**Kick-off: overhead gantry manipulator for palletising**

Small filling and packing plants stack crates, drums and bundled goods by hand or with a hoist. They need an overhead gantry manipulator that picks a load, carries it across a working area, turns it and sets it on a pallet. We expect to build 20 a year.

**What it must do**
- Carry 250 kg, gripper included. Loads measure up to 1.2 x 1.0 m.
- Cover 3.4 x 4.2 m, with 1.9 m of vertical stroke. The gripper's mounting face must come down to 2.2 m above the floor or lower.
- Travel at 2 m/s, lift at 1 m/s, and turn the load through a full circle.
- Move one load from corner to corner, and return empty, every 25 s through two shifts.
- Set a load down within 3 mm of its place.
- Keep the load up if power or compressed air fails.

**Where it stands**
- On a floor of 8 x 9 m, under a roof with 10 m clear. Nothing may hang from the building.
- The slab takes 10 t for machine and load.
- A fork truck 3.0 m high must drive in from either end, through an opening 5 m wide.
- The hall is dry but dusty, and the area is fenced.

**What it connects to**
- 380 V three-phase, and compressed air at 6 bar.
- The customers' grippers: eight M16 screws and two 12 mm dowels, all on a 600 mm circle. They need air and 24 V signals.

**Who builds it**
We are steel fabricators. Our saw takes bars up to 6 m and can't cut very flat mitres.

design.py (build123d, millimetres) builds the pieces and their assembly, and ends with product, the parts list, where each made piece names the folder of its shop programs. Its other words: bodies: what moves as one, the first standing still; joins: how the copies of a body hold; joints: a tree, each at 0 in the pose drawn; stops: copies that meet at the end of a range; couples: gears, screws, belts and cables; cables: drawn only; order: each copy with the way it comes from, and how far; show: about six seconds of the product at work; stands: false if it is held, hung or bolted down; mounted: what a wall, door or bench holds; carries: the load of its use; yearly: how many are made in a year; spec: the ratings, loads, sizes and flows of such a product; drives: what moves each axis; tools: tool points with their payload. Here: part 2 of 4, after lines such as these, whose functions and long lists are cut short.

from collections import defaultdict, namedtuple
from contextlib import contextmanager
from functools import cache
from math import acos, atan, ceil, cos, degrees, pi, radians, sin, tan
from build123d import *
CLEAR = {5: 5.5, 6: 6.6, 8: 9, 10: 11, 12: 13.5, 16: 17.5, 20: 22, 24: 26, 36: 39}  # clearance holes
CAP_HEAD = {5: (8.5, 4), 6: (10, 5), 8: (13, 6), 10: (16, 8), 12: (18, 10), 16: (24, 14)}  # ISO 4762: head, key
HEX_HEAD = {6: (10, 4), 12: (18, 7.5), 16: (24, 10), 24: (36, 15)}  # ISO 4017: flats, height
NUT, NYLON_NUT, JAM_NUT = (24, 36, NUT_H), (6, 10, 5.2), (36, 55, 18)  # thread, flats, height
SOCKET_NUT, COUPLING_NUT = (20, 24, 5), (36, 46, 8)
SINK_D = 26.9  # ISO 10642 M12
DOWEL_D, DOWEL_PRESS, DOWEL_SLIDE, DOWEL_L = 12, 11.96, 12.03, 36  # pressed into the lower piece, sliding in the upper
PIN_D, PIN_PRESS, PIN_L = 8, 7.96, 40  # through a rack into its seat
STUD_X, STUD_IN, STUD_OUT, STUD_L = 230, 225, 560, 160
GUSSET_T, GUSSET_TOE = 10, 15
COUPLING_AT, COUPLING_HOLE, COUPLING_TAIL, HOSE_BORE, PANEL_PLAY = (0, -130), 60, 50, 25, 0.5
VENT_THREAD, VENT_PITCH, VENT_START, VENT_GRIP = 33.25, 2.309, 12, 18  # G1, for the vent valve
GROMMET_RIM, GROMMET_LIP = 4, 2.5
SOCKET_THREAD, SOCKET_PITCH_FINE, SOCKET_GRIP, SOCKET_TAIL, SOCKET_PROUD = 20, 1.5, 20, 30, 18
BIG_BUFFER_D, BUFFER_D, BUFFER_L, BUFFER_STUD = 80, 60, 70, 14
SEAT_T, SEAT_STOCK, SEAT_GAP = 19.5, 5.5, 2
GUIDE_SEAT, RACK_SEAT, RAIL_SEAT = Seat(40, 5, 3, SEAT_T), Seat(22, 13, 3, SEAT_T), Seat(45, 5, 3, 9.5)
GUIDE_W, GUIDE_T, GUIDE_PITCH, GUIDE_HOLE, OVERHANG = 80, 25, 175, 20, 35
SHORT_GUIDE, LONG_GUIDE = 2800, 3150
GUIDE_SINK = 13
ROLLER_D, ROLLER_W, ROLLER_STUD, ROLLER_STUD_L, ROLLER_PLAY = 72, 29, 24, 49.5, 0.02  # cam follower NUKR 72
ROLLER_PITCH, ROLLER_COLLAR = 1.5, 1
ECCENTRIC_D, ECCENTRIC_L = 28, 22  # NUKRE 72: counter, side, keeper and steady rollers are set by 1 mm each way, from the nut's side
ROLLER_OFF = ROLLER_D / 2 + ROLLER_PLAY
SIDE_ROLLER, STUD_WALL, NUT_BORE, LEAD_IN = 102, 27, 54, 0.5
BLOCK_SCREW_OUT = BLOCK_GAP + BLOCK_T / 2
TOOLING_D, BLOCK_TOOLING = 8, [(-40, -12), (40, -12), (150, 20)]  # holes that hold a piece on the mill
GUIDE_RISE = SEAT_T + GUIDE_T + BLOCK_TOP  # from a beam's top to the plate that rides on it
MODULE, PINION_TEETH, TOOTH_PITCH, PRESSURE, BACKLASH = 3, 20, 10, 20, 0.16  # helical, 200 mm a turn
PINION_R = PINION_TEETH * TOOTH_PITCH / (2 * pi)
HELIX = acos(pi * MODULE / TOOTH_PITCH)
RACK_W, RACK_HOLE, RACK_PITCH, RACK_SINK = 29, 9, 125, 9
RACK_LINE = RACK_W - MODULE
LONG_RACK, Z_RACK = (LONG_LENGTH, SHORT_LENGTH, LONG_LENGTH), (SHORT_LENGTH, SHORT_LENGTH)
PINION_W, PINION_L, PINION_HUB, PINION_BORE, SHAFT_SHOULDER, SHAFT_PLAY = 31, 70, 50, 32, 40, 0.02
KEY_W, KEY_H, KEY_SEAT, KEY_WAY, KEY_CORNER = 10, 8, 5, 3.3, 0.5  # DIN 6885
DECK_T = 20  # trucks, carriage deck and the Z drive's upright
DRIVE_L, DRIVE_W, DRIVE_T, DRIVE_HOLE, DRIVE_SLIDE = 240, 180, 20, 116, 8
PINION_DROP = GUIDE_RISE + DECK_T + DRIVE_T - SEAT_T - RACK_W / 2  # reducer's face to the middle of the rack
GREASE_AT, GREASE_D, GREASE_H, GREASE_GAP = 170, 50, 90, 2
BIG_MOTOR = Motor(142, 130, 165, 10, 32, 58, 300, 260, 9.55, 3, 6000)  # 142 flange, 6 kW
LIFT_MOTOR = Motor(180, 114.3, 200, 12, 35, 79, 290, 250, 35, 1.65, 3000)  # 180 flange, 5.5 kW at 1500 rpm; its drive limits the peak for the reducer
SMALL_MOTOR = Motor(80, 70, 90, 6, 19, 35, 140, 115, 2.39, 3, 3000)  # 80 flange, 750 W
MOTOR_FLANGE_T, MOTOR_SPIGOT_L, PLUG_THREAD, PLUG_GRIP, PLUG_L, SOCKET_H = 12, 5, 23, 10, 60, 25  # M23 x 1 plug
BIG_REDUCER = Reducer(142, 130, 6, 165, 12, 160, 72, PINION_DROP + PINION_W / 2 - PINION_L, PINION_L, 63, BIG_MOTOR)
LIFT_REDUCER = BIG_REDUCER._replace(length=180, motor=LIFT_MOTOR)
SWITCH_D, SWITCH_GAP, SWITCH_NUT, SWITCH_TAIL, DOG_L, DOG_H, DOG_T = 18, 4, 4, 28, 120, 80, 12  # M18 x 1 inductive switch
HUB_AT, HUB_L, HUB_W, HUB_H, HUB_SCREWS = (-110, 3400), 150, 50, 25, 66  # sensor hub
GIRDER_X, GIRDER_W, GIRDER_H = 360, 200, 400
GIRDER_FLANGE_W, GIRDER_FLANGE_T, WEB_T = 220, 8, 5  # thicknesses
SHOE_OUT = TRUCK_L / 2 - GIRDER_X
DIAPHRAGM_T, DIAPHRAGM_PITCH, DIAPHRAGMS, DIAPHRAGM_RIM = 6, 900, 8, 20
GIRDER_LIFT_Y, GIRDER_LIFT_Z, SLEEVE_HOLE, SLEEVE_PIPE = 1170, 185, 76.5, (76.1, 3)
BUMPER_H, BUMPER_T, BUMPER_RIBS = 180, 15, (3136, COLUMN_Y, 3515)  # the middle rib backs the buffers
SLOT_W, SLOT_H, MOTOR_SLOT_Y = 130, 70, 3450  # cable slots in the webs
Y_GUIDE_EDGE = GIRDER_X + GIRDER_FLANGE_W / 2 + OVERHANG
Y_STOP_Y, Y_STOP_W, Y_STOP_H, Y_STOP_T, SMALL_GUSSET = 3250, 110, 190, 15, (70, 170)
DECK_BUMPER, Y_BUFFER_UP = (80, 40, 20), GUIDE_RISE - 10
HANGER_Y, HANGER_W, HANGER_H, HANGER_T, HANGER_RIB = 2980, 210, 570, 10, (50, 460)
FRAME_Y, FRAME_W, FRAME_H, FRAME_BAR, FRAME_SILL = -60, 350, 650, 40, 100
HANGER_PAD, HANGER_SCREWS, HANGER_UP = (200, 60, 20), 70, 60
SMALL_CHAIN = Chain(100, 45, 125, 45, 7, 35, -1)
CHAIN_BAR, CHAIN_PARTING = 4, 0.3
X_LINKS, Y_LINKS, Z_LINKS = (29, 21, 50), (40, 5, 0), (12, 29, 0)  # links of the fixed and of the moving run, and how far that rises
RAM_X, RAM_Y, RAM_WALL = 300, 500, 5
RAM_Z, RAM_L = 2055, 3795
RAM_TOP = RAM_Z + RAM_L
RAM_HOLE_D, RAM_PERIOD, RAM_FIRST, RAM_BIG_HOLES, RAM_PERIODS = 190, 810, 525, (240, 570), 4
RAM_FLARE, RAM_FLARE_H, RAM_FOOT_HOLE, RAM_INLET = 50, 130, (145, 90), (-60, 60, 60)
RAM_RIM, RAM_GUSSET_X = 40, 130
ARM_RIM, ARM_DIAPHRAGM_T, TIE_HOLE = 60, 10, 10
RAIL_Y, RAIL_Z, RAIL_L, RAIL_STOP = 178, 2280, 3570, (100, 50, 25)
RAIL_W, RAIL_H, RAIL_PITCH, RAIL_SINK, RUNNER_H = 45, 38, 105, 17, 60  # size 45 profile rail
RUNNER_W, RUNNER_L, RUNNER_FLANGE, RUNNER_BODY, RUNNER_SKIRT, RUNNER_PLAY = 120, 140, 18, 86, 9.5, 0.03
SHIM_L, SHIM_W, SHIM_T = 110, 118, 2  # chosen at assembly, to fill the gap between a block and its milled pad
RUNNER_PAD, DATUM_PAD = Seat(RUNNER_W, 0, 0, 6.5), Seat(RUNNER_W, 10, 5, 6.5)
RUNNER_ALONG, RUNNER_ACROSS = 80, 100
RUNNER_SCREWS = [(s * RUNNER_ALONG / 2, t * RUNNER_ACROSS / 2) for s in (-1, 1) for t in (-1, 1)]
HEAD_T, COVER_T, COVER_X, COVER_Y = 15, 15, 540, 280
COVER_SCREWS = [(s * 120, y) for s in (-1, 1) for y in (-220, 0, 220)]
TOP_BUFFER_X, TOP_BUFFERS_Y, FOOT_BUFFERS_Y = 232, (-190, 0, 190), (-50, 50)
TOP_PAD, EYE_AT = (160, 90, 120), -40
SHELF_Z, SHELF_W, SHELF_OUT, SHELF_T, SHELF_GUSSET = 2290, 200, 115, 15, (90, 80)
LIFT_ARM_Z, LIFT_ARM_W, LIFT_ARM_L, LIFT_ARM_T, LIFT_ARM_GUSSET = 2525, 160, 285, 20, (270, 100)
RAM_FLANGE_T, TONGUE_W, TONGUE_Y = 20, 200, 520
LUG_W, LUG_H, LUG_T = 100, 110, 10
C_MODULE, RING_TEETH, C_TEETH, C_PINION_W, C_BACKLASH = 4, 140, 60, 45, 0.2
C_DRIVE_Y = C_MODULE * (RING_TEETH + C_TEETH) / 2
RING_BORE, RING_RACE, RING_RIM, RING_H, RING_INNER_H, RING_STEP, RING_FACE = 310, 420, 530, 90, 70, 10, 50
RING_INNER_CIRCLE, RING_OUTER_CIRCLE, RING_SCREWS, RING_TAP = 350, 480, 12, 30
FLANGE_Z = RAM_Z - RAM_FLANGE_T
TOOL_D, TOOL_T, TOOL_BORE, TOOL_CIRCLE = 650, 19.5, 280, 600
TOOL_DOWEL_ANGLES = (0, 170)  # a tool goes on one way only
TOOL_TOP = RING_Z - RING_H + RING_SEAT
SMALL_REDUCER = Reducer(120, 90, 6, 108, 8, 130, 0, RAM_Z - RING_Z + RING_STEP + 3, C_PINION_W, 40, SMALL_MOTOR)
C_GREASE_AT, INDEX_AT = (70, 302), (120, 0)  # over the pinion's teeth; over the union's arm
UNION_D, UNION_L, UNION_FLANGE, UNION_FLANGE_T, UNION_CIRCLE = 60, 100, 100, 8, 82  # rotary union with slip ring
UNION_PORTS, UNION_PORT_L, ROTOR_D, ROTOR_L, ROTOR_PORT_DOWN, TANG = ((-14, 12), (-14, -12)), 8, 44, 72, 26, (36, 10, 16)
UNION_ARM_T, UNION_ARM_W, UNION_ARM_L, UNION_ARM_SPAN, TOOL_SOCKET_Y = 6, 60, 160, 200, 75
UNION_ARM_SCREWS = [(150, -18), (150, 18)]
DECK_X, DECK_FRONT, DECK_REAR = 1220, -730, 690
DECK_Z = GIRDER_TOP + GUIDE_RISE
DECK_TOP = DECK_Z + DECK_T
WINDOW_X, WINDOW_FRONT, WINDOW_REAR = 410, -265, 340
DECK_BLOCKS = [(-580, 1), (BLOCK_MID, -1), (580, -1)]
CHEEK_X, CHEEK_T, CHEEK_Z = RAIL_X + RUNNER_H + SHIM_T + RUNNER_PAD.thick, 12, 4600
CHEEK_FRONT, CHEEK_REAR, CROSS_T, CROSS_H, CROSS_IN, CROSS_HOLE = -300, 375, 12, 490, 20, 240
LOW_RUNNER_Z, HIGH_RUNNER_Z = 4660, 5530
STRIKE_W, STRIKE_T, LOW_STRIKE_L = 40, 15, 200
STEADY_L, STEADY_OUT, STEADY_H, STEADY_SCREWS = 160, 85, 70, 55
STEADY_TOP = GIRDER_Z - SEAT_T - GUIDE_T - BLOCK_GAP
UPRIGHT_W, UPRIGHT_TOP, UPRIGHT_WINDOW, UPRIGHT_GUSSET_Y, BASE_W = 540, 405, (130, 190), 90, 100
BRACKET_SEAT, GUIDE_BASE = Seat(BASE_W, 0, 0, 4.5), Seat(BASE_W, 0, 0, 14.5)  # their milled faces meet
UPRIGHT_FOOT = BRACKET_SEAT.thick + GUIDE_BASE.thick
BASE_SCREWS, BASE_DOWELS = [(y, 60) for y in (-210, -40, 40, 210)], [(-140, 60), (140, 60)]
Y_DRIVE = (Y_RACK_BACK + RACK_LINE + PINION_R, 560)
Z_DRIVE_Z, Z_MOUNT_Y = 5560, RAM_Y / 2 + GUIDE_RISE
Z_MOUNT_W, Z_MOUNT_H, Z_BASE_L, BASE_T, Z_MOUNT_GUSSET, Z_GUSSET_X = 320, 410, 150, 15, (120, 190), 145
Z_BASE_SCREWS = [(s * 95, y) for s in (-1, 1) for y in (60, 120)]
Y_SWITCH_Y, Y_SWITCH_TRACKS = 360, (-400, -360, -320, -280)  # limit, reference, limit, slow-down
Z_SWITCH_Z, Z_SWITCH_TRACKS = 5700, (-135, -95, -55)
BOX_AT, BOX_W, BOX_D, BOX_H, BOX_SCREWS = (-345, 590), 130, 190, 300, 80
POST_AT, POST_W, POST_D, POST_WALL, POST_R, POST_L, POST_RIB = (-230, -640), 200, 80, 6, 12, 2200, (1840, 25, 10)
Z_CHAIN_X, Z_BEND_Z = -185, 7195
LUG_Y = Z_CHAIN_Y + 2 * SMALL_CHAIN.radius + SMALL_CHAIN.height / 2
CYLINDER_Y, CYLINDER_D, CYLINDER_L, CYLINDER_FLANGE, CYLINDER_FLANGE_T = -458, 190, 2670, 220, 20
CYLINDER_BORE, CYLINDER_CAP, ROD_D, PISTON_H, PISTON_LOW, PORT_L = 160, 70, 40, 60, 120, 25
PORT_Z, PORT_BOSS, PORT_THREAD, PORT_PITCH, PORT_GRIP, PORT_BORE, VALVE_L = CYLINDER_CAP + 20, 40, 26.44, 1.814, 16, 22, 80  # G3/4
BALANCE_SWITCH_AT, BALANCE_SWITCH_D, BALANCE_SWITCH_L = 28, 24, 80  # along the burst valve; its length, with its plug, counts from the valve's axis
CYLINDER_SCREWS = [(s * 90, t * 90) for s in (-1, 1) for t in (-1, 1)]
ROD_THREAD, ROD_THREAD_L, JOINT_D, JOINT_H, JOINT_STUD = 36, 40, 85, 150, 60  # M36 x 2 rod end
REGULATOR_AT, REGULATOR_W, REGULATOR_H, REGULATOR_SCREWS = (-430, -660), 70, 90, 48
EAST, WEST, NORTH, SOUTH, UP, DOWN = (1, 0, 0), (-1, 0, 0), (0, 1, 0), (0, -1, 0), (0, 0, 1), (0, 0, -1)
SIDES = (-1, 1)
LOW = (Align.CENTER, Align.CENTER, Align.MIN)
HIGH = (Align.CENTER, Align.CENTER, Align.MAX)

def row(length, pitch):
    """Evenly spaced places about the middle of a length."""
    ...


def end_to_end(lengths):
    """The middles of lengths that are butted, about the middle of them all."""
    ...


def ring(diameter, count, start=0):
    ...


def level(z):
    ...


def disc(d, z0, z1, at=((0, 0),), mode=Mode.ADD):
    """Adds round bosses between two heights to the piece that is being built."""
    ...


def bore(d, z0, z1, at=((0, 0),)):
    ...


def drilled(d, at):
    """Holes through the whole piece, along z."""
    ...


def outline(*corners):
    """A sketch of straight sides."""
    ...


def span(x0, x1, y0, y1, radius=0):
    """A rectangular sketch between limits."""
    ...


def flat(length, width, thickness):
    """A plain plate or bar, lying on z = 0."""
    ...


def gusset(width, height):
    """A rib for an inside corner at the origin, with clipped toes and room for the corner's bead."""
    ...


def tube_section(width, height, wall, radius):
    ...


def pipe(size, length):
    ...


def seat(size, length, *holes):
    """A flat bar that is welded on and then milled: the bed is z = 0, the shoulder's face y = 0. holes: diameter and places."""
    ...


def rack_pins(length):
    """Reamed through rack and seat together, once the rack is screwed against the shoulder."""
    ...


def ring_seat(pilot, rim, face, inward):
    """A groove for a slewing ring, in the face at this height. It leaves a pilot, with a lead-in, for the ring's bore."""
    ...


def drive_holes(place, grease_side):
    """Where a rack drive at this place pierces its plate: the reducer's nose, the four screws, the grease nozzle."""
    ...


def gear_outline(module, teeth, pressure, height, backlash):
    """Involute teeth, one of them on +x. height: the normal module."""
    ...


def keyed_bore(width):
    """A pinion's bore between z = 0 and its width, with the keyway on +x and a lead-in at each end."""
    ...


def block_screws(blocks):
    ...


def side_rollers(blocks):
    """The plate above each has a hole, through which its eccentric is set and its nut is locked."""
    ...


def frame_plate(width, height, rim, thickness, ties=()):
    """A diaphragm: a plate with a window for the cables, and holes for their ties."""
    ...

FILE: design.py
@cache
def make_bumper_rib():
    """From the web to the bumper plate, notched over the girder's flange."""
    x0, x1, notch = GIRDER_W / 2, SHOE_OUT - BUMPER_T, GIRDER_FLANGE_T + GUSSET_TOE
    with BuildPart() as piece:
        extrude(outline((x0 + notch, 0), (x1, 0), (x1, BUMPER_H), (x0, BUMPER_H), (x0, notch)), GUSSET_T / 2, both=True)
    return piece.part


@cache
def make_girder_stop():
    with BuildPart() as piece:
        extrude(span(-Y_STOP_W / 2, Y_STOP_W / 2, 0, Y_STOP_H), Y_STOP_T)
        drilled(12, [(0, Y_BUFFER_UP)])
    return piece.part


@cache
def make_small_gusset():
    return gusset(*SMALL_GUSSET)


@cache
def make_hanger_pad():
    with BuildPart() as piece:
        Box(*HANGER_PAD, align=LOW)
        drilled(12, [(s * HANGER_SCREWS, 0) for s in SIDES])
    return piece.part


@cache
def make_sensor_hanger():
    top = HANGER_PAD[1] / 2
    with BuildPart() as piece:
        extrude(span(-HANGER_W / 2, HANGER_W / 2, top - HANGER_H, top, 5), HANGER_T)
        drilled(CLEAR[12], [(s * HANGER_SCREWS, 0) for s in SIDES])
    return piece.part


@cache
def make_hanger_rib():
    width, height = HANGER_RIB
    with BuildPart() as piece:
        extrude(outline((0, 0), (width, 0), (GUSSET_TOE, height), (0, height)), GUSSET_T / 2, both=True)
    return piece.part


@cache
def make_sensor_frame():
    top, half = HANGER_PAD[1] / 2, FRAME_W / 2
    with BuildPart() as piece:
        with BuildSketch():
            add(span(-half, half, top - FRAME_H, top, 5))
            add(span(FRAME_BAR - half, half - FRAME_BAR, top - FRAME_H + FRAME_SILL, top - FRAME_SILL, 10), mode=Mode.SUBTRACT)
        extrude(amount=HANGER_T)
        drilled(CLEAR[12], [(s * HANGER_SCREWS, 0) for s in SIDES])
        drilled(CLEAR[20], [(x, top - FRAME_H + FRAME_SILL / 2) for x in row(FRAME_W, 130)])
    return piece.part


# ================================================================ carriage
@cache
def make_deck():
    with BuildPart() as piece:
        with BuildSketch():
            add(span(-DECK_X / 2, DECK_X / 2, DECK_FRONT, DECK_REAR, 10))
            add(span(-WINDOW_X / 2, WINDOW_X / 2, WINDOW_FRONT, WINDOW_REAR, 10), mode=Mode.SUBTRACT)
        extrude(amount=DECK_T)
        drilled(CLEAR[16], [(s * (Y_GUIDE_EDGE + BLOCK_SCREW_OUT), y) for s in SIDES for y in block_screws(DECK_BLOCKS)])
        drilled(NUT_BORE, [(s * (Y_GUIDE_EDGE + ROLLER_OFF), y) for s in SIDES for y in side_rollers(DECK_BLOCKS)])
        for d, points in ((12, BASE_SCREWS), (DOWEL_PRESS, BASE_DOWELS)):
            drilled(d, [(s * (CHEEK_X + x), y) for s in SIDES for y, x in points])
        drilled(12, [(x, Z_MOUNT_Y + y) for x, y in Z_BASE_SCREWS])
        drive_holes(Pos(*Y_DRIVE) * Rot(0, 0, 90), -1)
        drilled(2 * ROD_D, [(0, CYLINDER_Y)])
        drilled(16, [(x, CYLINDER_Y + y) for x, y in CYLINDER_SCREWS])
        drilled(SWITCH_D, [(x, Y_SWITCH_Y) for x in Y_SWITCH_TRACKS])
        drilled(6, [(BOX_AT[0] + s * BOX_SCREWS, BOX_AT[1]) for s in SIDES])
        drilled(6, [(REGULATOR_AT[0] + s * REGULATOR_SCREWS, REGULATOR_AT[1]) for s in SIDES])
    return piece.part


def runner_screws(z):
    return [(s * RAIL_Y + y, z + x) for s in SIDES for x, y in RUNNER_SCREWS]


@cache
def make_housing_cheek():
    """x along the bridge, y up from its foot."""
    with BuildPart() as piece:
        extrude(span(CHEEK_FRONT, CHEEK_REAR, 0, DECK_Z - CHEEK_Z), CHEEK_T / 2, both=True)
        drilled(CLEAR[12], runner_screws(LOW_RUNNER_Z - CHEEK_Z))
        drilled(12, [(s * STEADY_SCREWS, STEADY_TOP - STEADY_H / 2 - CHEEK_Z) for s in SIDES])
    return piece.part


@cache
def make_housing_cross_plate():
    with BuildPart() as piece:
        Box(2 * CHEEK_X, CROSS_H, CROSS_T)
        Hole(CROSS_HOLE / 2)
    return piece.part


@cache
def make_deck_bumper():
    return flat(*DECK_BUMPER)


@cache
def make_runner_shim():
    """The screws' slots are open to its edges."""
    with BuildPart() as piece:
        with BuildSketch():
            Rectangle(SHIM_L, SHIM_W)
            with GridLocations(RUNNER_ALONG, SHIM_W, 2, 2):
                SlotCenterToCenter(SHIM_W - RUNNER_ACROSS, CLEAR[12], rotation=90, mode=Mode.SUBTRACT)
        extrude(amount=SHIM_T)
    return piece.part


def runner_pad(size):
    return seat(size, SHIM_L, (CLEAR[12], [(x, RUNNER_W / 2 + y) for x, y in RUNNER_SCREWS]))


@cache
def make_runner_pad():
    return runner_pad(RUNNER_PAD)


@cache
def make_datum_pad():
    return runner_pad(DATUM_PAD)


@cache
def make_lower_strike_bar():
    return flat(LOW_STRIKE_L, STRIKE_W, STRIKE_T)


@cache
def make_upper_strike_bar():
    return flat(UPRIGHT_W, STRIKE_W, STRIKE_T)


@cache
def make_bracket_seat():
    return seat(BRACKET_SEAT, UPRIGHT_W, (CLEAR[12], BASE_SCREWS), (DOWEL_SLIDE, BASE_DOWELS))


@cache
def make_guide_base():
    """Its milled underside is z = 0."""
    return seat(GUIDE_BASE, UPRIGHT_W, (CLEAR[12], BASE_SCREWS), (DOWEL_SLIDE, BASE_DOWELS))


@cache
def make_guide_upright():
    runner = HIGH_RUNNER_Z - DECK_TOP - UPRIGHT_FOOT
    with BuildPart() as piece:
        with BuildSketch():
            add(span(-UPRIGHT_W / 2, UPRIGHT_W / 2, 0, UPRIGHT_TOP - UPRIGHT_FOOT))
            with Locations((0, runner)):
                RectangleRounded(*UPRIGHT_WINDOW, 20, mode=Mode.SUBTRACT)
        extrude(amount=CHEEK_T)
        drilled(CLEAR[12], runner_screws(runner))
    return piece.part


@cache
def make_lift_drive_base():
    with BuildPart() as piece:
        extrude(span(-Z_MOUNT_W / 2, Z_MOUNT_W / 2, 0, Z_BASE_L), BASE_T)
        drilled(CLEAR[12], Z_BASE_SCREWS)
    return piece.part


@cache
def make_lift_drive_upright():
    """Seen from the ram: x along the runways, y up from its foot."""
    foot = DECK_TOP + BASE_T
    with BuildPart() as piece:
        extrude(span(-Z_MOUNT_W / 2, Z_MOUNT_W / 2, 0, Z_MOUNT_H), DECK_T)
        drive_holes(Pos(0, Z_DRIVE_Z - foot) * Rot(0, 0, -90), 1)
        drilled(SWITCH_D, [(x, Z_SWITCH_Z - foot) for x in Z_SWITCH_TRACKS])
    return piece.part


@cache
def make_lift_drive_gusset():
    return gusset(*Z_MOUNT_GUSSET)


POST_SCREWS = [(Z_BEND_Z - (Z_LINKS[0] - 0.5) * SMALL_CHAIN.pitch - DECK_TOP, Z_CHAIN_X - POST_AT[0] + s * SMALL_CHAIN.screws) for s in SIDES]


@cache
def make_chain_post():
    with BuildPart() as piece:
        extrude(tube_section(POST_W, POST_D, POST_WALL, POST_R), POST_L)
        bore(6, 0, POST_D / 2, POST_SCREWS)
    return piece.part


@cache
def make_post_rib():
    return flat(*POST_RIB)


# ================================================================ ram
RAM_SLEEVES = [RAM_FIRST + k * RAM_PERIOD for k in range(RAM_PERIODS)]
ARM_ROOT = LIFT_ARM_Z - RAM_Z - LIFT_ARM_T
ARM_DIAPHRAGMS = (ARM_ROOT - LIFT_ARM_GUSSET[1], ARM_ROOT + (LIFT_ARM_T - ARM_DIAPHRAGM_T) / 2)  # behind the gussets' toes, which pull, and the lift arm, which pushes


@cache
def make_ram_face():
    """x runs up from the flange."""
    with BuildPart() as piece:
        extrude(span(0, RAM_L, RAM_WALL - RAM_Y / 2, RAM_Y / 2 - RAM_WALL), RAM_WALL / 2, both=True)
        drilled(SLEEVE_HOLE, [(x, 0) for x in RAM_SLEEVES])
        drilled(RAM_HOLE_D, [(x + step, 0) for x in RAM_SLEEVES for step in RAM_BIG_HOLES])
        drilled(12, [(RAIL_Z - RAM_Z + RAIL_L / 2 + x, s * RAIL_Y) for s in SIDES for x in row(RAIL_L, RAIL_PITCH)])  # tapped in line with the rail seats
    return piece.part


@cache
def make_ram_side():
    half = [(0, -RAM_X / 2 - RAM_FLARE), (GUSSET_TOE, -RAM_X / 2 - RAM_FLARE), (RAM_FLARE_H, -RAM_X / 2), (RAM_L, -RAM_X / 2)]
    with BuildPart() as piece:
        extrude(outline(*half, *[(x, -y) for x, y in half[::-1]]), RAM_WALL / 2, both=True)
        drilled(RAM_FOOT_HOLE[1], [(RAM_FOOT_HOLE[0], 0)])
        drilled(RAM_INLET[2], [(RAM_L - RAM_INLET[1], RAM_INLET[0])])  # for the cables
    return piece.part


@cache
def make_ram_diaphragm():
    ties = [(RAM_INLET[0] + s * 2 * TIE_HOLE, RAM_WALL - (RAM_Y - RAM_RIM) / 2) for s in SIDES]
    return frame_plate(RAM_X - 2 * RAM_WALL, RAM_Y - 2 * RAM_WALL, RAM_RIM, DIAPHRAGM_T, ties)


@cache
def make_arm_diaphragm():
    return frame_plate(RAM_X - 2 * RAM_WALL, RAM_Y - 2 * RAM_WALL, ARM_RIM, ARM_DIAPHRAGM_T)


@cache
def make_ram_sleeve():
    return pipe(SLEEVE_PIPE, RAM_X)


@cache
def make_ram_gusset():
    return gusset(RAM_FLARE - 5, RAM_FLARE_H)


@cache
def make_ram_flange():
    x, y, tongue = RAM_X / 2 + RAM_FLARE, RAM_Y / 2 + RAM_FLARE, TONGUE_W / 2
    with BuildPart() as piece:
        with BuildSketch() as plan:
            Polygon((-x, -y), (x, -y), (x, y), (tongue, y), (tongue, TONGUE_Y), (-tongue, TONGUE_Y), (-tongue, y), (-x, y), align=None)
            fillet(plan.vertices(), 15)
        extrude(amount=RAM_FLANGE_T)
        ring_seat(RING_BORE, RING_RACE, 0, 1)
        drilled(12, [*ring(RING_INNER_CIRCLE, RING_SCREWS, 15), C_GREASE_AT])
        drilled(UNION_D + 2, [(0, 0)])
        drilled(6, ring(UNION_CIRCLE, 4, 45))
        drilled(SWITCH_D, [INDEX_AT])
        drilled(SMALL_REDUCER.spigot, [(0, C_DRIVE_Y)])  # 120 reducer's spigot, H7, bored in one set-up with the ring's pilot
        drilled(CLEAR[8], [(x, C_DRIVE_Y + y) for x, y in ring(SMALL_REDUCER.circle, 4, 45)])
    return piece.part


@cache
def make_ram_head():
    with BuildPart() as piece:
        with BuildSketch():
            Rectangle(RAM_X, RAM_Y)
            RectangleRounded(RAM_X - 130, RAM_Y - 130, 20, mode=Mode.SUBTRACT)
        extrude(amount=HEAD_T)
        drilled(12, COVER_SCREWS)
    return piece.part


@cache
def make_ram_cover():
    with BuildPart() as piece:
        extrude(span(-COVER_X / 2, COVER_X / 2, LUG_Y, COVER_Y, 10), COVER_T)
        drilled(CLEAR[12], COVER_SCREWS)
        drilled(12, [(0, TOP_PAD[2]), *[(s * TOP_BUFFER_X, y) for s in SIDES for y in TOP_BUFFERS_Y]])
        drilled(24, [(0, EYE_AT)])
    return piece.part


LUG_SCREWS_UP = Z_BEND_Z - (Z_LINKS[1] - 0.5) * SMALL_CHAIN.pitch - RAM_TOP - HEAD_T - COVER_T


@cache
def make_chain_lug():
    with BuildPart() as piece:
        extrude(span(-LUG_W / 2, LUG_W / 2, 0, LUG_H), -LUG_T)
        drilled(6, [(s * SMALL_CHAIN.screws, LUG_SCREWS_UP) for s in SIDES])
    return piece.part


@cache
def make_rail_seat():
    """Two of them lie under one rail."""
    return seat(RAIL_SEAT, RAIL_L / 2 - SEAT_GAP, (12, [(x, RAIL_W / 2) for x in row(RAIL_L / 2, RAIL_PITCH)]))


@cache
def make_rail_stop():
    return flat(*RAIL_STOP)


@cache
def make_buffer_shelf():
    with BuildPart() as piece:
        extrude(span(-SHELF_W / 2, SHELF_W / 2, 0, SHELF_OUT), -SHELF_T)
        drilled(12, [(x, TOP_BUFFER_X - RAM_X / 2) for x in FOOT_BUFFERS_Y])
    return piece.part


@cache
def make_shelf_gusset():
    return gusset(*SHELF_GUSSET)


@cache
def make_lift_arm():
    with BuildPart() as piece:
        extrude(span(-LIFT_ARM_W / 2, LIFT_ARM_W / 2, 0, LIFT_ARM_L), -LIFT_ARM_T)
        drilled(CLEAR[ROD_THREAD], [(0, -CYLINDER_Y - RAM_Y / 2)])
    return piece.part


@cache
def make_lift_arm_gusset():
    return gusset(*LIFT_ARM_GUSSET)


@cache
def make_turning_pinion():
    with BuildPart() as piece:
        extrude(gear_outline(C_MODULE, C_TEETH, radians(PRESSURE), C_MODULE, C_BACKLASH), C_PINION_W)
        keyed_bore(C_PINION_W)
    return piece.part


TOOL_TOOLING = ring(RING_INNER_CIRCLE, 4, 45)


@cache
def make_tool_plate():
    """The tool face is z = 0: eight M16 holes and two 12 H7 dowel holes."""
    with BuildPart() as piece:
        Cylinder(TOOL_D / 2, TOOL_T, align=LOW)
        Hole(TOOL_BORE / 2)
        ring_seat(RING_RACE, RING_RIM, TOOL_T, -1)
        with Locations(*[Plane((x, y, 0), z_dir=DOWN) for x, y in ring(RING_OUTER_CIRCLE, RING_SCREWS, 15)]):
            CounterSinkHole(CLEAR[12] / 2, SINK_D / 2, counter_sink_angle=90)
        drilled(16, ring(TOOL_CIRCLE, 8, 22.5))
        drilled(DOWEL_D, [ring(TOOL_CIRCLE, 1, angle)[0] for angle in TOOL_DOWEL_ANGLES])
        drilled(6, UNION_ARM_SCREWS)
        drilled(TOOLING_D, TOOL_TOOLING)
    return piece.part


TOOL_SOCKETS = [(0, s * TOOL_SOCKET_Y) for s in SIDES]


@cache
def make_union_arm():
    """It turns the union's rotor by its tang, carries the tool's sockets, and is the index switch's target."""
    half = UNION_ARM_W / 2
    with BuildPart() as piece:
        with BuildSketch() as plan:
            add(span(-half, UNION_ARM_L, -half, half))
            Rectangle(UNION_ARM_W, UNION_ARM_SPAN)
            fillet(plan.vertices(), 8)
            Rectangle(TANG[0] + 4, TANG[1] + 0.2, mode=Mode.SUBTRACT)
        extrude(amount=UNION_ARM_T)
        drilled(SOCKET_THREAD + PANEL_PLAY, TOOL_SOCKETS)
        drilled(CLEAR[6], UNION_ARM_SCREWS)
    return piece.part


# ================================================================ bought: guides, racks, gears
def guideway(length):
    """Its running edge lies on y = 0."""
    holes = [(x, GUIDE_HOLE - GUIDE_W) for x in row(length, GUIDE_PITCH)]
    with BuildPart() as piece:
        extrude(span(-length / 2, length / 2, -GUIDE_W, 0), GUIDE_T)
        drilled(CLEAR[12], holes)
        bore(20, GUIDE_T - GUIDE_SINK, GUIDE_T, holes)
    return piece.part


@cache
def make_short_guideway():
    return guideway(SHORT_GUIDE)


@cache
def make_long_guideway():
    return guideway(LONG_GUIDE)


@cache
def make_cam_follower(seat_d):
    with BuildPart() as piece:
        disc(ROLLER_D, ROLLER_COLLAR, ROLLER_COLLAR + ROLLER_W)
        chamfer(piece.edges().filter_by(GeomType.CIRCLE), 1)
        disc(44, 0, ROLLER_COLLAR)
        disc(ROLLER_STUD - SHAFT_PLAY, -STUD_WALL, 0)
        disc(seat_d - SHAFT_PLAY, -ECCENTRIC_L, 0)
        disc(ROLLER_STUD, -ROLLER_STUD_L, -STUD_WALL)
        for z, depth in ((ROLLER_COLLAR + ROLLER_W, -8), (-ROLLER_STUD_L, 8)):  # a hexagon socket in each end
            with BuildSketch(level(z)):
                RegularPolygon(7, 6, major_radius=False)
            extrude(amount=depth, mode=Mode.SUBTRACT)
    return piece.part


def rack(lengths):
    """Its back lies on y = 0, its seat on z = 0, a gap in the middle."""
    length = sum(lengths)
    flank, slant = tan(radians(PRESSURE)) / cos(HELIX), tan(HELIX)
    root, tip = TOOTH_PITCH / 4 - 1.25 * MODULE * flank, TOOTH_PITCH / 4 + MODULE * flank
    gap = [(tip, RACK_W), (root, RACK_LINE - 1.25 * MODULE), (-root, RACK_LINE - 1.25 * MODULE), (-tip, RACK_W)]
    last = round(length / TOOTH_PITCH / 2) + 1
    teeth = [(k * TOOTH_PITCH + x - slant * RACK_W / 2, y) for k in range(last, -last - 1, -1) for x, y in gap]
    holes = [(x, RACK_HOLE) for x in row(length, RACK_PITCH)]
    with BuildPart() as piece:
        extrude(Face(Wire.make_polygon([(teeth[-1][0], 0), (teeth[0][0], 0), *teeth])), RACK_W / cos(HELIX), dir=(slant, 0, 1))
        extrude(span(-length / 2, length / 2, -1, RACK_W + 1), RACK_W + 1, both=True, mode=Mode.INTERSECT)
        bore(10, 0, RACK_W, holes)
        bore(15, RACK_W - RACK_SINK, RACK_W, holes)
        bore(PIN_D, 0, RACK_W, [(middle + x, y) for middle, one in zip(end_to_end(lengths), lengths) for x, y in rack_pins(one)])
    return piece.part


@cache
def make_long_rack():
    return rack(LONG_RACK)


@cache
def make_ram_rack():
    return rack(Z_RACK)


@cache
def make_helical_pinion():
    twist = degrees(PINION_W * tan(HELIX) / PINION_R)
    teeth = gear_outline(TOOTH_PITCH / pi, PINION_TEETH, atan(tan(radians(PRESSURE)) / cos(HELIX)), MODULE, BACKLASH)
    with BuildPart() as piece:
        add(Solid.extrude_linear_with_rotation(teeth.rotate(Axis.Z, -twist / 2), (0, 0, 0), (0, 0, PINION_W), twist))
        disc(PINION_HUB, PINION_W, PINION_L)
        keyed_bore(PINION_L)
    return piece.part


def rail_section(play=0):
    half = [(RAIL_W / 2, 0), (RAIL_W / 2, 12), (RAIL_W / 2 - 6, 18), (RAIL_W / 2 - 6, 22), (RAIL_W / 2, 28), (RAIL_W / 2, RAIL_H - 5), (RAIL_W / 2 - 5, RAIL_H)]
    with BuildSketch(Plane.YZ) as section:
        Polygon(*half, *[(-y, z) for y, z in half[::-1]], align=None)
        if play:
            offset(amount=play, kind=Kind.INTERSECTION)
    return section.sketch


@cache
def make_profile_rail():
    holes = [(x, 0) for x in row(RAIL_L, RAIL_PITCH)]
    with BuildPart() as piece:
        extrude(rail_section(), RAIL_L / 2, both=True)
        chamfer(piece.faces().sort_by(Axis.X)[-1].edges(), 1)  # the blocks go on at this end
        drilled(14, holes)
        bore(20, RAIL_H - RAIL_SINK, RAIL_H, holes)
    return piece.part


@cache
def make_runner_block():
    with BuildPart() as piece:
        extrude(level(RUNNER_H) * span(15 - RUNNER_L / 2, RUNNER_L / 2 - 15, -RUNNER_W / 2, RUNNER_W / 2), -RUNNER_FLANGE)
        extrude(level(RUNNER_SKIRT) * span(-RUNNER_L / 2, RUNNER_L / 2, -RUNNER_BODY / 2, RUNNER_BODY / 2), RUNNER_H - RUNNER_SKIRT - 2)  # with end wipers
        extrude(rail_section(RUNNER_PLAY), RUNNER_L, both=True, mode=Mode.SUBTRACT)
        bore(12, RUNNER_H - RUNNER_FLANGE, RUNNER_H, RUNNER_SCREWS)
    return piece.part


@cache
def make_slewing_inner_ring():
    with BuildPart() as piece:
        disc(RING_RACE - 1, -RING_INNER_H, 0)
        disc(RING_RACE + 16, -RING_INNER_H + 10, -RING_INNER_H + 35)
        Hole(RING_BORE / 2)
        drilled(CLEAR[12], ring(RING_INNER_CIRCLE, RING_SCREWS, 15))
    return piece.part


@cache
def make_slewing_gear_ring():
    with BuildPart() as piece:
        extrude(level(-RING_STEP) * gear_outline(C_MODULE, RING_TEETH, radians(PRESSURE), C_MODULE, C_BACKLASH), -RING_FACE)
        disc(RING_RIM, -RING_H, -RING_STEP - RING_FACE)
        bore(RING_RACE, -RING_H, 0)
        bore(RING_RACE + 16.06, -RING_INNER_H + 9.97, -RING_INNER_H + 35.03)
        bore(12, -RING_H, RING_TAP - RING_H, ring(RING_OUTER_CIRCLE, RING_SCREWS, 15))
    return piece.part


@cache
def make_union_stator():
    """Its flange lies under z = 0; the air and the signals come in on top."""
    with BuildPart() as piece:
        disc(UNION_FLANGE, -UNION_FLANGE_T, 0)
        disc(UNION_D, 0, UNION_L)
        disc(14, UNION_L, UNION_L + UNION_PORT_L, UNION_PORTS)
        bore(30.06, -UNION_FLANGE_T, 20)
        bore(ROTOR_D + 0.06, 19.95, 80.05)
        drilled(CLEAR[6], ring(UNION_CIRCLE, 4, 45))
    return piece.part

@cache
def make_union_rotor():
    with BuildPart() as piece:
        disc(ROTOR_D, -ROTOR_L, -UNION_FLANGE_T - 1)
        disc(30, -UNION_FLANGE_T - 1, 20)
        disc(ROTOR_D, 20, 80)
        with Locations(Plane((0, 0, -ROTOR_PORT_DOWN), z_dir=NORTH)):
            Cylinder(7, ROTOR_D + 2 * UNION_PORT_L)
        with Locations((0, 0, -ROTOR_L)):
            Box(*TANG, align=HIGH)
    return piece.part


# ================================================================ bought: motors and reducers
def motor_case(size):
    """Flange on z = 0; then stator, brake and encoder cap, with the hybrid cable's socket toward +x."""
    body = min(size.circle - CAP_HEAD[size.screw][0] - 3, size.flange - 2)
    with BuildPart() as piece:
        extrude(span(-size.flange / 2, size.flange / 2, -size.flange / 2, size.flange / 2, 6), MOTOR_FLANGE_T)
        for z0, z1, flats in ((MOTOR_FLANGE_T, 0.62 * size.length, body), (0.62 * size.length, 0.64 * size.length, body - 4), (0.64 * size.length, size.length, body)):
            with BuildSketch(level(z0)):
                RegularPolygon(flats / 2, 8, major_radius=False, rotation=22.5)
            extrude(amount=z1 - z0)
        chamfer(piece.edges().group_by(Axis.Z)[-1], 4)
        disc(size.spigot - SHAFT_PLAY, -MOTOR_SPIGOT_L, 0)
        with Locations(Plane((0, 0, size.socket), z_dir=EAST)):
            Cylinder(16, size.flange / 2 + SOCKET_H - PLUG_GRIP, align=LOW)
            Cylinder(PLUG_THREAD / 2, size.flange / 2 + SOCKET_H, align=LOW)
        bore(size.shaft + 0.06, -MOTOR_SPIGOT_L, size.length - 20)
        bore(size.flange / 2 + 1, 19.9, 0.6 * size.length + 0.1)
        drilled(CLEAR[size.screw], ring(size.circle, 4, 45))
    return piece.part


def motor_rotor(size):
    with BuildPart() as piece:
        disc(size.shaft, -size.shaft_l, size.length - 22)
        disc(size.flange / 2, 20, 0.6 * size.length)
    return piece.part


def reducer_case(size):
    """Output flange on z = 0, the motor's adapter on top."""
    motor = size.motor
    with BuildPart() as piece:
        extrude(span(-size.flange / 2, size.flange / 2, -size.flange / 2, size.flange / 2, 6), 25)
        disc(size.flange - 6, 25, size.length - 30)
        extrude(level(size.length) * span(-motor.flange / 2, motor.flange / 2, -motor.flange / 2, motor.flange / 2, 6), -30)
        disc(size.spigot - SHAFT_PLAY, -size.spigot_l, 0)
        if size.nose:
            disc(90, -size.nose, 0)  # the output bearings
        bore(SHAFT_SHOULDER + 0.06, -max(size.nose, size.spigot_l), 30)
        bore(size.flange - 30, 29.9, 71)
        bore(2 * motor.shaft + 0.06, 71, size.length)
        bore(2 * motor.shaft + 9, size.length - motor.shaft_l - 10.1, size.length - motor.shaft_l + 0.1)
        bore(motor.spigot, size.length - MOTOR_SPIGOT_L - 1, size.length)
        bore(size.screw, 0, 25, ring(size.circle, 4, 45))
        bore(motor.screw, size.length - 22, size.length, ring(motor.circle, 4, 45))
    return piece.part


def reducer_output(size):
    """Planet carrier and output shaft, keyed on +x and tapped in its end."""
    end = 1 - size.reach - size.width
    with BuildPart() as piece:
        disc(size.flange - 32, 30, 70)
        disc(SHAFT_SHOULDER, -size.reach, 30)
        disc(PINION_BORE - SHAFT_PLAY, end, -size.reach)
        chamfer(piece.edges().filter_by(GeomType.CIRCLE).sort_by(Axis.Z)[0], LEAD_IN)
        with BuildSketch(Plane.YZ.offset(PINION_BORE / 2 - KEY_SEAT)):
            with Locations((0, -size.reach - size.width / 2)):
                SlotOverall(size.key, KEY_W, rotation=90)
        extrude(amount=KEY_SEAT, mode=Mode.SUBTRACT)
        bore(12, end, end + 28)
    return piece.part


def reducer_input(size):
    """Sun shaft with the clamp hub for the motor's shaft."""
    motor = size.motor
    with BuildPart() as piece:
        disc(2 * motor.shaft, size.length - motor.shaft_l - 10, size.length - MOTOR_SPIGOT_L - 3)
        disc(2 * motor.shaft + 8, size.length - motor.shaft_l - 10, size.length - motor.shaft_l)
        disc(motor.shaft, 70.5, size.length - motor.shaft_l)
        bore(motor.shaft, size.length - motor.shaft_l - 2, size.length)
    return piece.part


@cache
def make_servo_motor():
    return motor_case(BIG_MOTOR)


@cache
def make_servo_rotor():
    return motor_rotor(BIG_MOTOR)


@cache
def make_lift_motor():
    return motor_case(LIFT_MOTOR)


@cache
def make_lift_rotor():
    return motor_rotor(LIFT_MOTOR)


@cache
def make_turning_motor():
    return motor_case(SMALL_MOTOR)


@cache
def make_turning_rotor():
    return motor_rotor(SMALL_MOTOR)


@cache
def make_reducer():
    return reducer_case(BIG_REDUCER)


@cache
def make_reducer_output():
    return reducer_output(BIG_REDUCER)


@cache
def make_reducer_input():
    return reducer_input(BIG_REDUCER)


@cache
def make_lift_reducer():
    return reducer_case(LIFT_REDUCER)


@cache
def make_lift_input():
    return reducer_input(LIFT_REDUCER)


@cache
def make_turning_reducer():
    return reducer_case(SMALL_REDUCER)


@cache
def make_turning_output():
    return reducer_output(SMALL_REDUCER)


@cache
def make_turning_input():
    return reducer_input(SMALL_REDUCER)


@cache
def make_key(length):
    with BuildPart() as piece:
        with BuildSketch():
            SlotOverall(length - SHAFT_PLAY, KEY_W - SHAFT_PLAY)
        extrude(amount=KEY_H)
    return piece.part


@cache
def make_motor_plug():
    with BuildPart() as piece:
        disc(29, 0, 22)
        disc(25, 22, PLUG_L)
        chamfer(piece.edges().filter_by(GeomType.CIRCLE).sort_by(Axis.Z)[-1], 3)
        bore(PLUG_THREAD, 0, PLUG_GRIP + 1)
    return piece.part


# ================================================================ bought: balance cylinder
ROD_END = LIFT_ARM_Z + JOINT_H  # the rod's shoulder


@cache
def make_cylinder_barrel():
    with BuildPart() as piece:
        extrude(span(-CYLINDER_FLANGE / 2, CYLINDER_FLANGE / 2, -CYLINDER_FLANGE / 2, CYLINDER_FLANGE / 2, 10), CYLINDER_FLANGE_T)
        disc(CYLINDER_D, CYLINDER_FLANGE_T, CYLINDER_L)
        chamfer(piece.edges().filter_by(GeomType.CIRCLE).sort_by(Axis.Z)[-1], 10)
        for z, way in ((PORT_Z, WEST), (CYLINDER_L - PORT_Z, NORTH)):  # the balance air's port; the upper chamber's breather
            with Locations(Plane((0, 0, z), z_dir=way)):
                Cylinder(PORT_BOSS / 2, CYLINDER_D / 2 + PORT_L, align=LOW)
                Cylinder(PORT_BORE / 2, CYLINDER_D / 2 + PORT_L, align=LOW, mode=Mode.SUBTRACT)
        with Locations(Plane((-CYLINDER_D / 2 - PORT_L, 0, PORT_Z), z_dir=WEST)):
            Cylinder(PORT_THREAD / 2, PORT_GRIP + 3, align=HIGH, mode=Mode.SUBTRACT)
        bore(CYLINDER_BORE, CYLINDER_CAP, CYLINDER_L - CYLINDER_CAP)
        bore(ROD_D + 0.06, 0, CYLINDER_CAP)
        drilled(CLEAR[16], CYLINDER_SCREWS)
    return piece.part


@cache
def make_cylinder_rod():
    piston = DECK_TOP + CYLINDER_CAP + PISTON_LOW - ROD_END
    with BuildPart() as piece:
        disc(ROD_THREAD, -ROD_THREAD_L, 0)
        disc(ROD_D, 0, piston)
        disc(CYLINDER_BORE - 0.1, piston, piston + PISTON_H)
    return piece.part


@cache
def make_floating_joint():
    with BuildPart() as piece:
        with Locations((0, 0, 0.55 * JOINT_H)):
            Sphere(JOINT_D / 2)
        for z0, z1, flats in ((0, 20, 55), (JOINT_H - 35, JOINT_H, 55)):
            with BuildSketch(level(z0)):
                RegularPolygon(flats / 2, 6, major_radius=False)
            extrude(amount=z1 - z0)
        disc(44, 20, JOINT_H / 2)
        disc(ROD_THREAD, -JOINT_STUD, 0)
        bore(ROD_THREAD, JOINT_H - ROD_THREAD_L - 3, JOINT_H)
    return piece.part


@cache
def make_burst_valve():
    """It shuts if the hose bursts, and keeps the air under the piston. The pressure switch on its hose side stops the lift and sets the brake."""
    with BuildPart() as piece:
        with BuildSketch():
            RegularPolygon(41 / 2, 6, major_radius=False)
        extrude(amount=VALVE_L / 2)
        disc(38, VALVE_L / 2, VALVE_L)  # the hose's ferrule
        with Locations(Plane((0, 0, BALANCE_SWITCH_AT), z_dir=SOUTH)):  # upward, once the valve is in its port
            Cylinder(BALANCE_SWITCH_D / 2, BALANCE_SWITCH_L - 20, align=LOW)
            Cylinder(7.5, BALANCE_SWITCH_L, align=LOW)  # M12 socket with its plug
        disc(PORT_THREAD, -PORT_GRIP, 0)
        Hole(PORT_BORE / 2 - 1)
    return piece.part


@cache
def make_hose_coupling():
    thread, flats, _ = COUPLING_NUT
    with BuildPart() as piece:
        with BuildSketch():
            RegularPolygon(flats / 2, 6, major_radius=False)
        extrude(amount=10)
        disc(thread - 2, -COUPLING_TAIL, 0)
        disc(thread, -SOCKET_GRIP, 0)
        disc(VENT_THREAD, 0, VENT_START + VENT_GRIP)
        Hole(HOSE_BORE / 2)
    return piece.part


@cache
def make_vent_valve():
    """Its lever shuts the receiver off and bleeds the cylinder through the silencer; a padlock keeps it so. One piece."""
    with BuildPart() as piece:
        with BuildSketch():
            RegularPolygon(46 / 2, 6, major_radius=False)
        extrude(amount=VALVE_L)
        for way, radius, length in ((EAST, 9, 45), (SOUTH, 11, 70)):  # spindle, silencer
            with Locations(Plane((0, 0, VALVE_L / 2), z_dir=way)):
                Cylinder(radius, length, align=LOW)
        with Locations(Plane((45, 0, VALVE_L), UP, EAST)):
            Box(110, 22, 4, align=LOW)  # lever
            Cylinder(4, 4, align=LOW, mode=Mode.SUBTRACT)
        Hole(HOSE_BORE / 2)
        bore(VENT_THREAD, 0, VENT_GRIP + 4)
    return piece.part


REGULATOR_PORTS = {"tool": (15, 70), "switch": (-15, 70)}  # on its rear face: across, up


@cache
def make_air_regulator():
    with BuildPart() as piece:
        Box(2 * REGULATOR_SCREWS + 20, REGULATOR_W, 5, align=LOW)
        Box(REGULATOR_W, REGULATOR_W, REGULATOR_H, align=LOW)
        disc(20, REGULATOR_H, REGULATOR_H + 15)  # inlet
        with Locations(*[Plane((x, REGULATOR_W / 2, z), z_dir=NORTH) for x, z in REGULATOR_PORTS.values()]):
            Cylinder(9, 10, align=LOW)
        with Locations(Plane((0, -REGULATOR_W / 2, REGULATOR_H / 2), z_dir=SOUTH)):
            Cylinder(24, 30, align=LOW)  # knob with gauge
        drilled(CLEAR[6], [(s * REGULATOR_SCREWS, 0) for s in SIDES])
    return piece.part


# ================================================================ bought: chains, switches, boxes, buffers
@cache
def energy_chain(size, links):
    """The bend's centre is the origin; the fixed run lies below it and the moving run above, both toward +x."""
    r, h, pitch = size.radius, size.height, size.pitch
    bend = round(pi * r / pitch)
    count = links[0] + bend + links[1]

    def point(link, along=0, inward=0):
        """A point of the side view, so many links from the fixed end."""
        turn = pi * min(max(link - links[0], 0), bend) / bend
        x = pitch * max(links[0] - link, link - links[0] - bend, 0)
        rise = links[2] * min(max((link + along / pitch - links[0] - bend - 1) / (links[1] - 3), 0), 1)
        return (x - (r - inward) * sin(turn) - along * cos(turn), 0, along * sin(turn) - (r - inward) * cos(turn) + rise)

    def bar(link, length, side, edge):
        corners = [point(link, s * length / 2, side * (edge - t)) for s, t in ((-1, 0), (1, 0), (1, CHAIN_BAR), (-1, CHAIN_BAR))]
        return Solid.extrude(Face(Wire.make_polygon(corners)), (0, inner, 0)).moved(Pos(0, -inner / 2))

    notch, inner = h / 6, size.width - 2 * size.wall
    edge = lambda s: [point(0, 0, s * h / 2), *[point(k, a * notch, s * (h / 2 - notch * (a == 0))) for k in range(1, count) for a in (-1, 0, 1)], point(count, 0, s * h / 2)]
    pivots = [Wire.make_circle(h / 8, Plane(point(k), z_dir=NORTH)) for k in range(1, count)]
    side_links = Solid.extrude(Face(Wire.make_polygon(edge(1) + edge(-1)[::-1]), pivots), (0, size.wall, 0))
    crossbars = [bar(k + 0.5, 0.4 * pitch, s, h / 2 - CHAIN_BAR / 2) for k in range(1, count - 1) for s in SIDES]
    with BuildPart() as brackets:
        add([bar(0.5, 0.5 * pitch, -1, h / 2), bar(count - 0.5, 0.5 * pitch, size.bracket, h / 2)])
        for x, _, z in (point(0.5), point(count - 0.5)):
            bore(CLEAR[6], z - h / 2, z + h / 2, [(x, s * size.screws) for s in SIDES])
    return side_links.moved(Pos(0, inner / 2)).fuse(side_links.moved(Pos(0, -size.width / 2)), *crossbars, *brackets.solids(), glue=True).solid()


def chain_part(size, links, keep, play):
    with BuildPart() as piece:
        add(energy_chain(size, links))
        split(bisect_by=level(size.height / 2 - size.radius + play), keep=keep)
    return piece.solids().sort_by(SortBy.VOLUME)[-1]


@cache
def make_chain_run(size, links):
    return chain_part(size, links, Keep.BOTTOM, CHAIN_PARTING)


@cache
def make_chain_loop(size, links):
    return chain_part(size, links, Keep.TOP, 2 * CHAIN_PARTING)


SWITCH_REACH = GUIDE_RISE + DECK_T - DOG_H - SWITCH_GAP
INDEX_REACH = FLANGE_Z - SWITCH_NUT - SWITCH_GAP - UNION_ARM_T - TOOL_TOP


@cache
def make_proximity_switch(reach):
    with BuildPart() as piece:
        disc(SWITCH_D, -reach, SWITCH_TAIL - 10)
        disc(10, 0, SWITCH_TAIL)
        with BuildSketch():
            RegularPolygon(12, 6, major_radius=False)
        extrude(amount=SWITCH_NUT)  # its lock nut
    return piece.part


HUB_PORTS = (-45, -15, 15, 45)


@cache
def make_sensor_hub():
    with BuildPart() as piece:
        Box(HUB_W, HUB_L, HUB_H, align=LOW)
        fillet(piece.edges().filter_by(Axis.Z), 8)
        disc(15, HUB_H, HUB_H + 30, [(0, y) for y in HUB_PORTS])  # M12 sockets with their plugs
        drilled(CLEAR[6], [(0, s * HUB_SCREWS) for s in SIDES])
    return piece.part


BOX_PORTS = [(x, z) for z in (110, 170, 230) for x in (-48, -16, 16, 48)]


@cache
def make_junction_box():
    with BuildPart() as piece:
        Box(BOX_W, BOX_D, BOX_H, align=LOW)
        fillet(piece.edges().filter_by(Axis.X), 6)
        Box(2 * BOX_SCREWS + 20, 60, 4, align=LOW)
        with Locations(*[Plane((x, -BOX_D / 2, z), z_dir=SOUTH) for x, z in BOX_PORTS]):
            Cylinder(7.5, 20, align=LOW)  # M12 sockets with their plugs
        drilled(CLEAR[6], [(s * BOX_SCREWS, 0) for s in SIDES])
    return piece.part


@cache
def make_socket():
    with BuildPart() as piece:
        with BuildSketch():
            RegularPolygon(13.5, 6, major_radius=False)
        extrude(amount=6)
        disc(22, 6, SOCKET_PROUD)
        disc(SOCKET_THREAD, -SOCKET_GRIP, 0)
        disc(16, -SOCKET_TAIL, 0)
        bore(17, 2, SOCKET_PROUD)
        with Locations((8, 0, 2)):
            Box(3, 2.5, 14, align=LOW)  # its key
    return piece.part


@cache
def make_grommet(hole, wall):
    """A rubber ring for a cable hole; the wall's outside is z = 0."""
    with BuildPart() as piece:
        disc(hole, -wall, 0)
        for z in (0, -wall - GROMMET_LIP):
            disc(hole + 2 * GROMMET_LIP, z, z + GROMMET_LIP)
        Hole(hole / 2 - GROMMET_RIM)
    return piece.part


@cache
def make_slot_grommet():
    with BuildPart() as piece:
        for z, height, grow in ((0, -WEB_T, 0), (0, GROMMET_LIP, GROMMET_LIP), (-WEB_T, -GROMMET_LIP, GROMMET_LIP)):
            with BuildSketch(level(z)):
                SlotOverall(SLOT_W + 2 * grow, SLOT_H + 2 * grow)
                SlotOverall(SLOT_W - 2 * GROMMET_RIM, SLOT_H - 2 * GROMMET_RIM, mode=Mode.SUBTRACT)
            extrude(amount=height)
    return piece.part


GREASE_REACH, C_GREASE_REACH = PINION_DROP - DRIVE_T - RACK_W / 2 - GREASE_GAP, SMALL_REDUCER.reach - GREASE_GAP


@cache
def make_grease_cartridge(reach):
    with BuildPart() as piece:
        disc(GREASE_D, 15, GREASE_H)
        fillet(piece.edges().filter_by(GeomType.CIRCLE), 6)
        disc(20, 0, 15)
        disc(12, -15, 0)
        disc(8, -reach, 0)
    return piece.part


def buffer(d, length):
    with BuildPart() as piece:
        disc(d, 0, length)
        fillet(piece.edges().filter_by(GeomType.CIRCLE).sort_by(Axis.Z)[-1], d / 5)
        disc(12, -BUFFER_STUD, 0)
    return piece.part


@cache
def make_runway_buffer():
    return buffer(BIG_BUFFER_D, BUFFER_L)


@cache
def make_buffer():
    return buffer(BUFFER_D, BUFFER_L)


@cache
def make_head_buffer():
    return buffer(*TOP_PAD[:2])


@cache
def make_eye_bolt():
    """DIN 580 M24."""
    with BuildPart() as piece:
        with Locations(Plane((0, 0, 50), z_dir=NORTH)):
            Torus(35, 10)
        disc(50, 0, 16)
        disc(24, -36, 0)
    return piece.part


# ================================================================ bought: screws, nuts, pins
@cache
def make_cap_screw(d, length):
    """ISO 4762."""
    head, key = CAP_HEAD[d]
    with BuildPart() as piece:
        disc(head, 0, d)
        disc(d, -length, 0)
        with BuildSketch(level(d)):
            RegularPolygon(key / 2, 6, major_radius=False)
        extrude(amount=-0.55 * d, mode=Mode.SUBTRACT)
    return piece.part


@cache
def make_hex_bolt(d, length):
    """ISO 4017."""
    flats, height = HEX_HEAD[d]
    with BuildPart() as piece:
        with BuildSketch():
            RegularPolygon(flats / 2, 6, major_radius=False)
        extrude(amount=height)
        disc(d, -length, 0)
    return piece.part


@cache
def make_sunk_screw(length):
    """ISO 10642 M12."""
    with BuildPart() as piece:
        Cone(6, SINK_D / 2, SINK_D / 2 - 6, align=HIGH)
        disc(12, -length, 0)
        with BuildSketch():
            RegularPolygon(4, 6, major_radius=False)
        extrude(amount=-4.5, mode=Mode.SUBTRACT)
    return piece.part


@cache
def make_nut(thread, flats, height):
    with BuildPart() as piece:
        with BuildSketch():
            RegularPolygon(flats / 2, 6, major_radius=False)
            Circle(thread / 2, mode=Mode.SUBTRACT)
        extrude(amount=height)
    return piece.part


@cache
def make_nylon_nut():
    """ISO 7040."""
    thread, _, height = NYLON_NUT
    with BuildPart() as piece:
        add(make_nut(*NYLON_NUT))
        disc(9.4, height, 7)  # the collar round its nylon ring
        Hole(thread / 2)
    return piece.part


@cache
def make_washer(hole, d, thickness):
    with BuildPart() as piece:
        disc(d, 0, thickness)
        Hole(hole / 2)
    return piece.part


@cache
def make_stud():
    with BuildPart() as piece:
        disc(24, -STUD_L, 0)
    return piece.part


@cache
def make_dowel(d, length):
    """ISO 2338."""
    with BuildPart() as piece:
        disc(d, 0, length)
        chamfer(piece.edges().filter_by(GeomType.CIRCLE), d / 10)
    return piece.part


# ================================================================ places, bodies, joins and order of assembly
PLACES, BODIES, JOINS, ORDER = defaultdict(list), defaultdict(list), [], []
JOINTS, COUPLES, DRIVES = [], [], []
open_steps, open_body = [ORDER], ["frame"]


def at(point, x=EAST, z=UP):
    return Location(Plane(Vector(point), Vector(x), Vector(z)))


def standing(point, x, y=UP):
    return at(point, x, Vector(x).cross(Vector(y)))


def facing(point, y, z=UP):
    return at(point, Vector(y).cross(Vector(z)), z)


def turned(place, way):
    return tuple(round(v, 4) + 0 for v in (place * Pos(*way)).position - place.position)


def pattern(place, points, z=0, turn=Rot()):
    return [place * Pos(x, y, z) * turn for x, y in points]


def copy(piece, place, body=None):
    PLACES[piece].append(place)
    name = f"{piece}-{len(PLACES[piece])}"
    BODIES[body or open_body[-1]].append(name)
    return name


def step(names, way, travel):
    open_steps[-1].append({"put": names, "from": list(way), "travel": travel})


def put(piece, *places, way=UP, travel=40, weld=(), body=None):
    """The next step: copies of a piece come in from way, in their own frame, and are MAG-welded to the copies named."""
    names, ways = [copy(piece, place, body) for place in places], defaultdict(list)
    for name, place in zip(names, places):
        ways[turned(place, way)].append(name)
        JOINS.extend([name, other, "weld"] for other in weld)
    for direction, batch in ways.items():
        step(batch, direction, travel)
    return names


def thread_in(piece, places, out, sideways):
    """Pieces in a cramped corner: they come in from the side, then along their axis."""
    names, paths = [copy(piece, place) for place in places], defaultdict(list)
    for name, place, side in zip(names, places, sideways):
        paths[turned(place, (0, 0, out)), side].append(name)
    open_steps[-1].extend({"put": batch, "path": list(path)} for path, batch in paths.items())
    return names


def pin(piece, places, holder):
    """Pins that are pressed into the holder."""
    JOINS.extend([name, holder, "press"] for name in put(piece, *places, travel=45))


def rib(piece, *places, weld):
    return put(piece, *places, way=(1, 1, 0), weld=weld)


@contextmanager
def aside(name, way=UP, travel=60, path=None):
    """What is put together on the shop floor, and then brought in as one."""
    open_steps.append([])
    yield
    ORDER.append({"group": name, "steps": open_steps.pop()})
    open_steps[-1].append({"put": ["@" + name], **({"path": path} if path else {"from": list(way), "travel": travel})})


@contextmanager
def riding(body):
    open_body.append(body)
    yield
    open_body.pop()


FLIP = Rot(180, 0, 0)
END = {-1: "front", 1: "rear"}
HAND = {-1: "left", 1: "right"}


def weld_guide_seats(piece, length, guide, weld):
    return put(piece, *pattern(guide, [(s * length / 4, -GUIDE_W) for s in SIDES]), weld=weld)


def weld_rack_seats(pieces, lengths, place, weld):
    return [put(piece, place * Pos(x, 0), weld=weld)[0] for piece, x in zip(pieces, end_to_end(lengths))]


def lay_guideway(piece, length, guide):
    put(piece, guide)
    put("Guideway screw", *pattern(guide, [(x, GUIDE_HOLE - GUIDE_W) for x in row(length, GUIDE_PITCH)], GUIDE_T - GUIDE_SINK), travel=50)


def lay_rack(piece, lengths, place, seats):
    name, = put(piece, place)
    put("Rack screw", *pattern(place, [(x, RACK_HOLE) for x in row(sum(lengths), RACK_PITCH)], RACK_W - RACK_SINK), travel=50)
    for x, length, under in zip(end_to_end(lengths), lengths, seats):
        pin("Rack pin", pattern(place * Pos(x, 0), rack_pins(length), RACK_W - PIN_L), under)
    return name


def weld_bracket(kind, piece, place, length, beam):
    bracket = put(piece, place, way=EAST, weld=beam)
    put(f"{kind} bracket cap", place * at((length, 0, 0), NORTH, EAST), weld=bracket)
    return bracket[0]
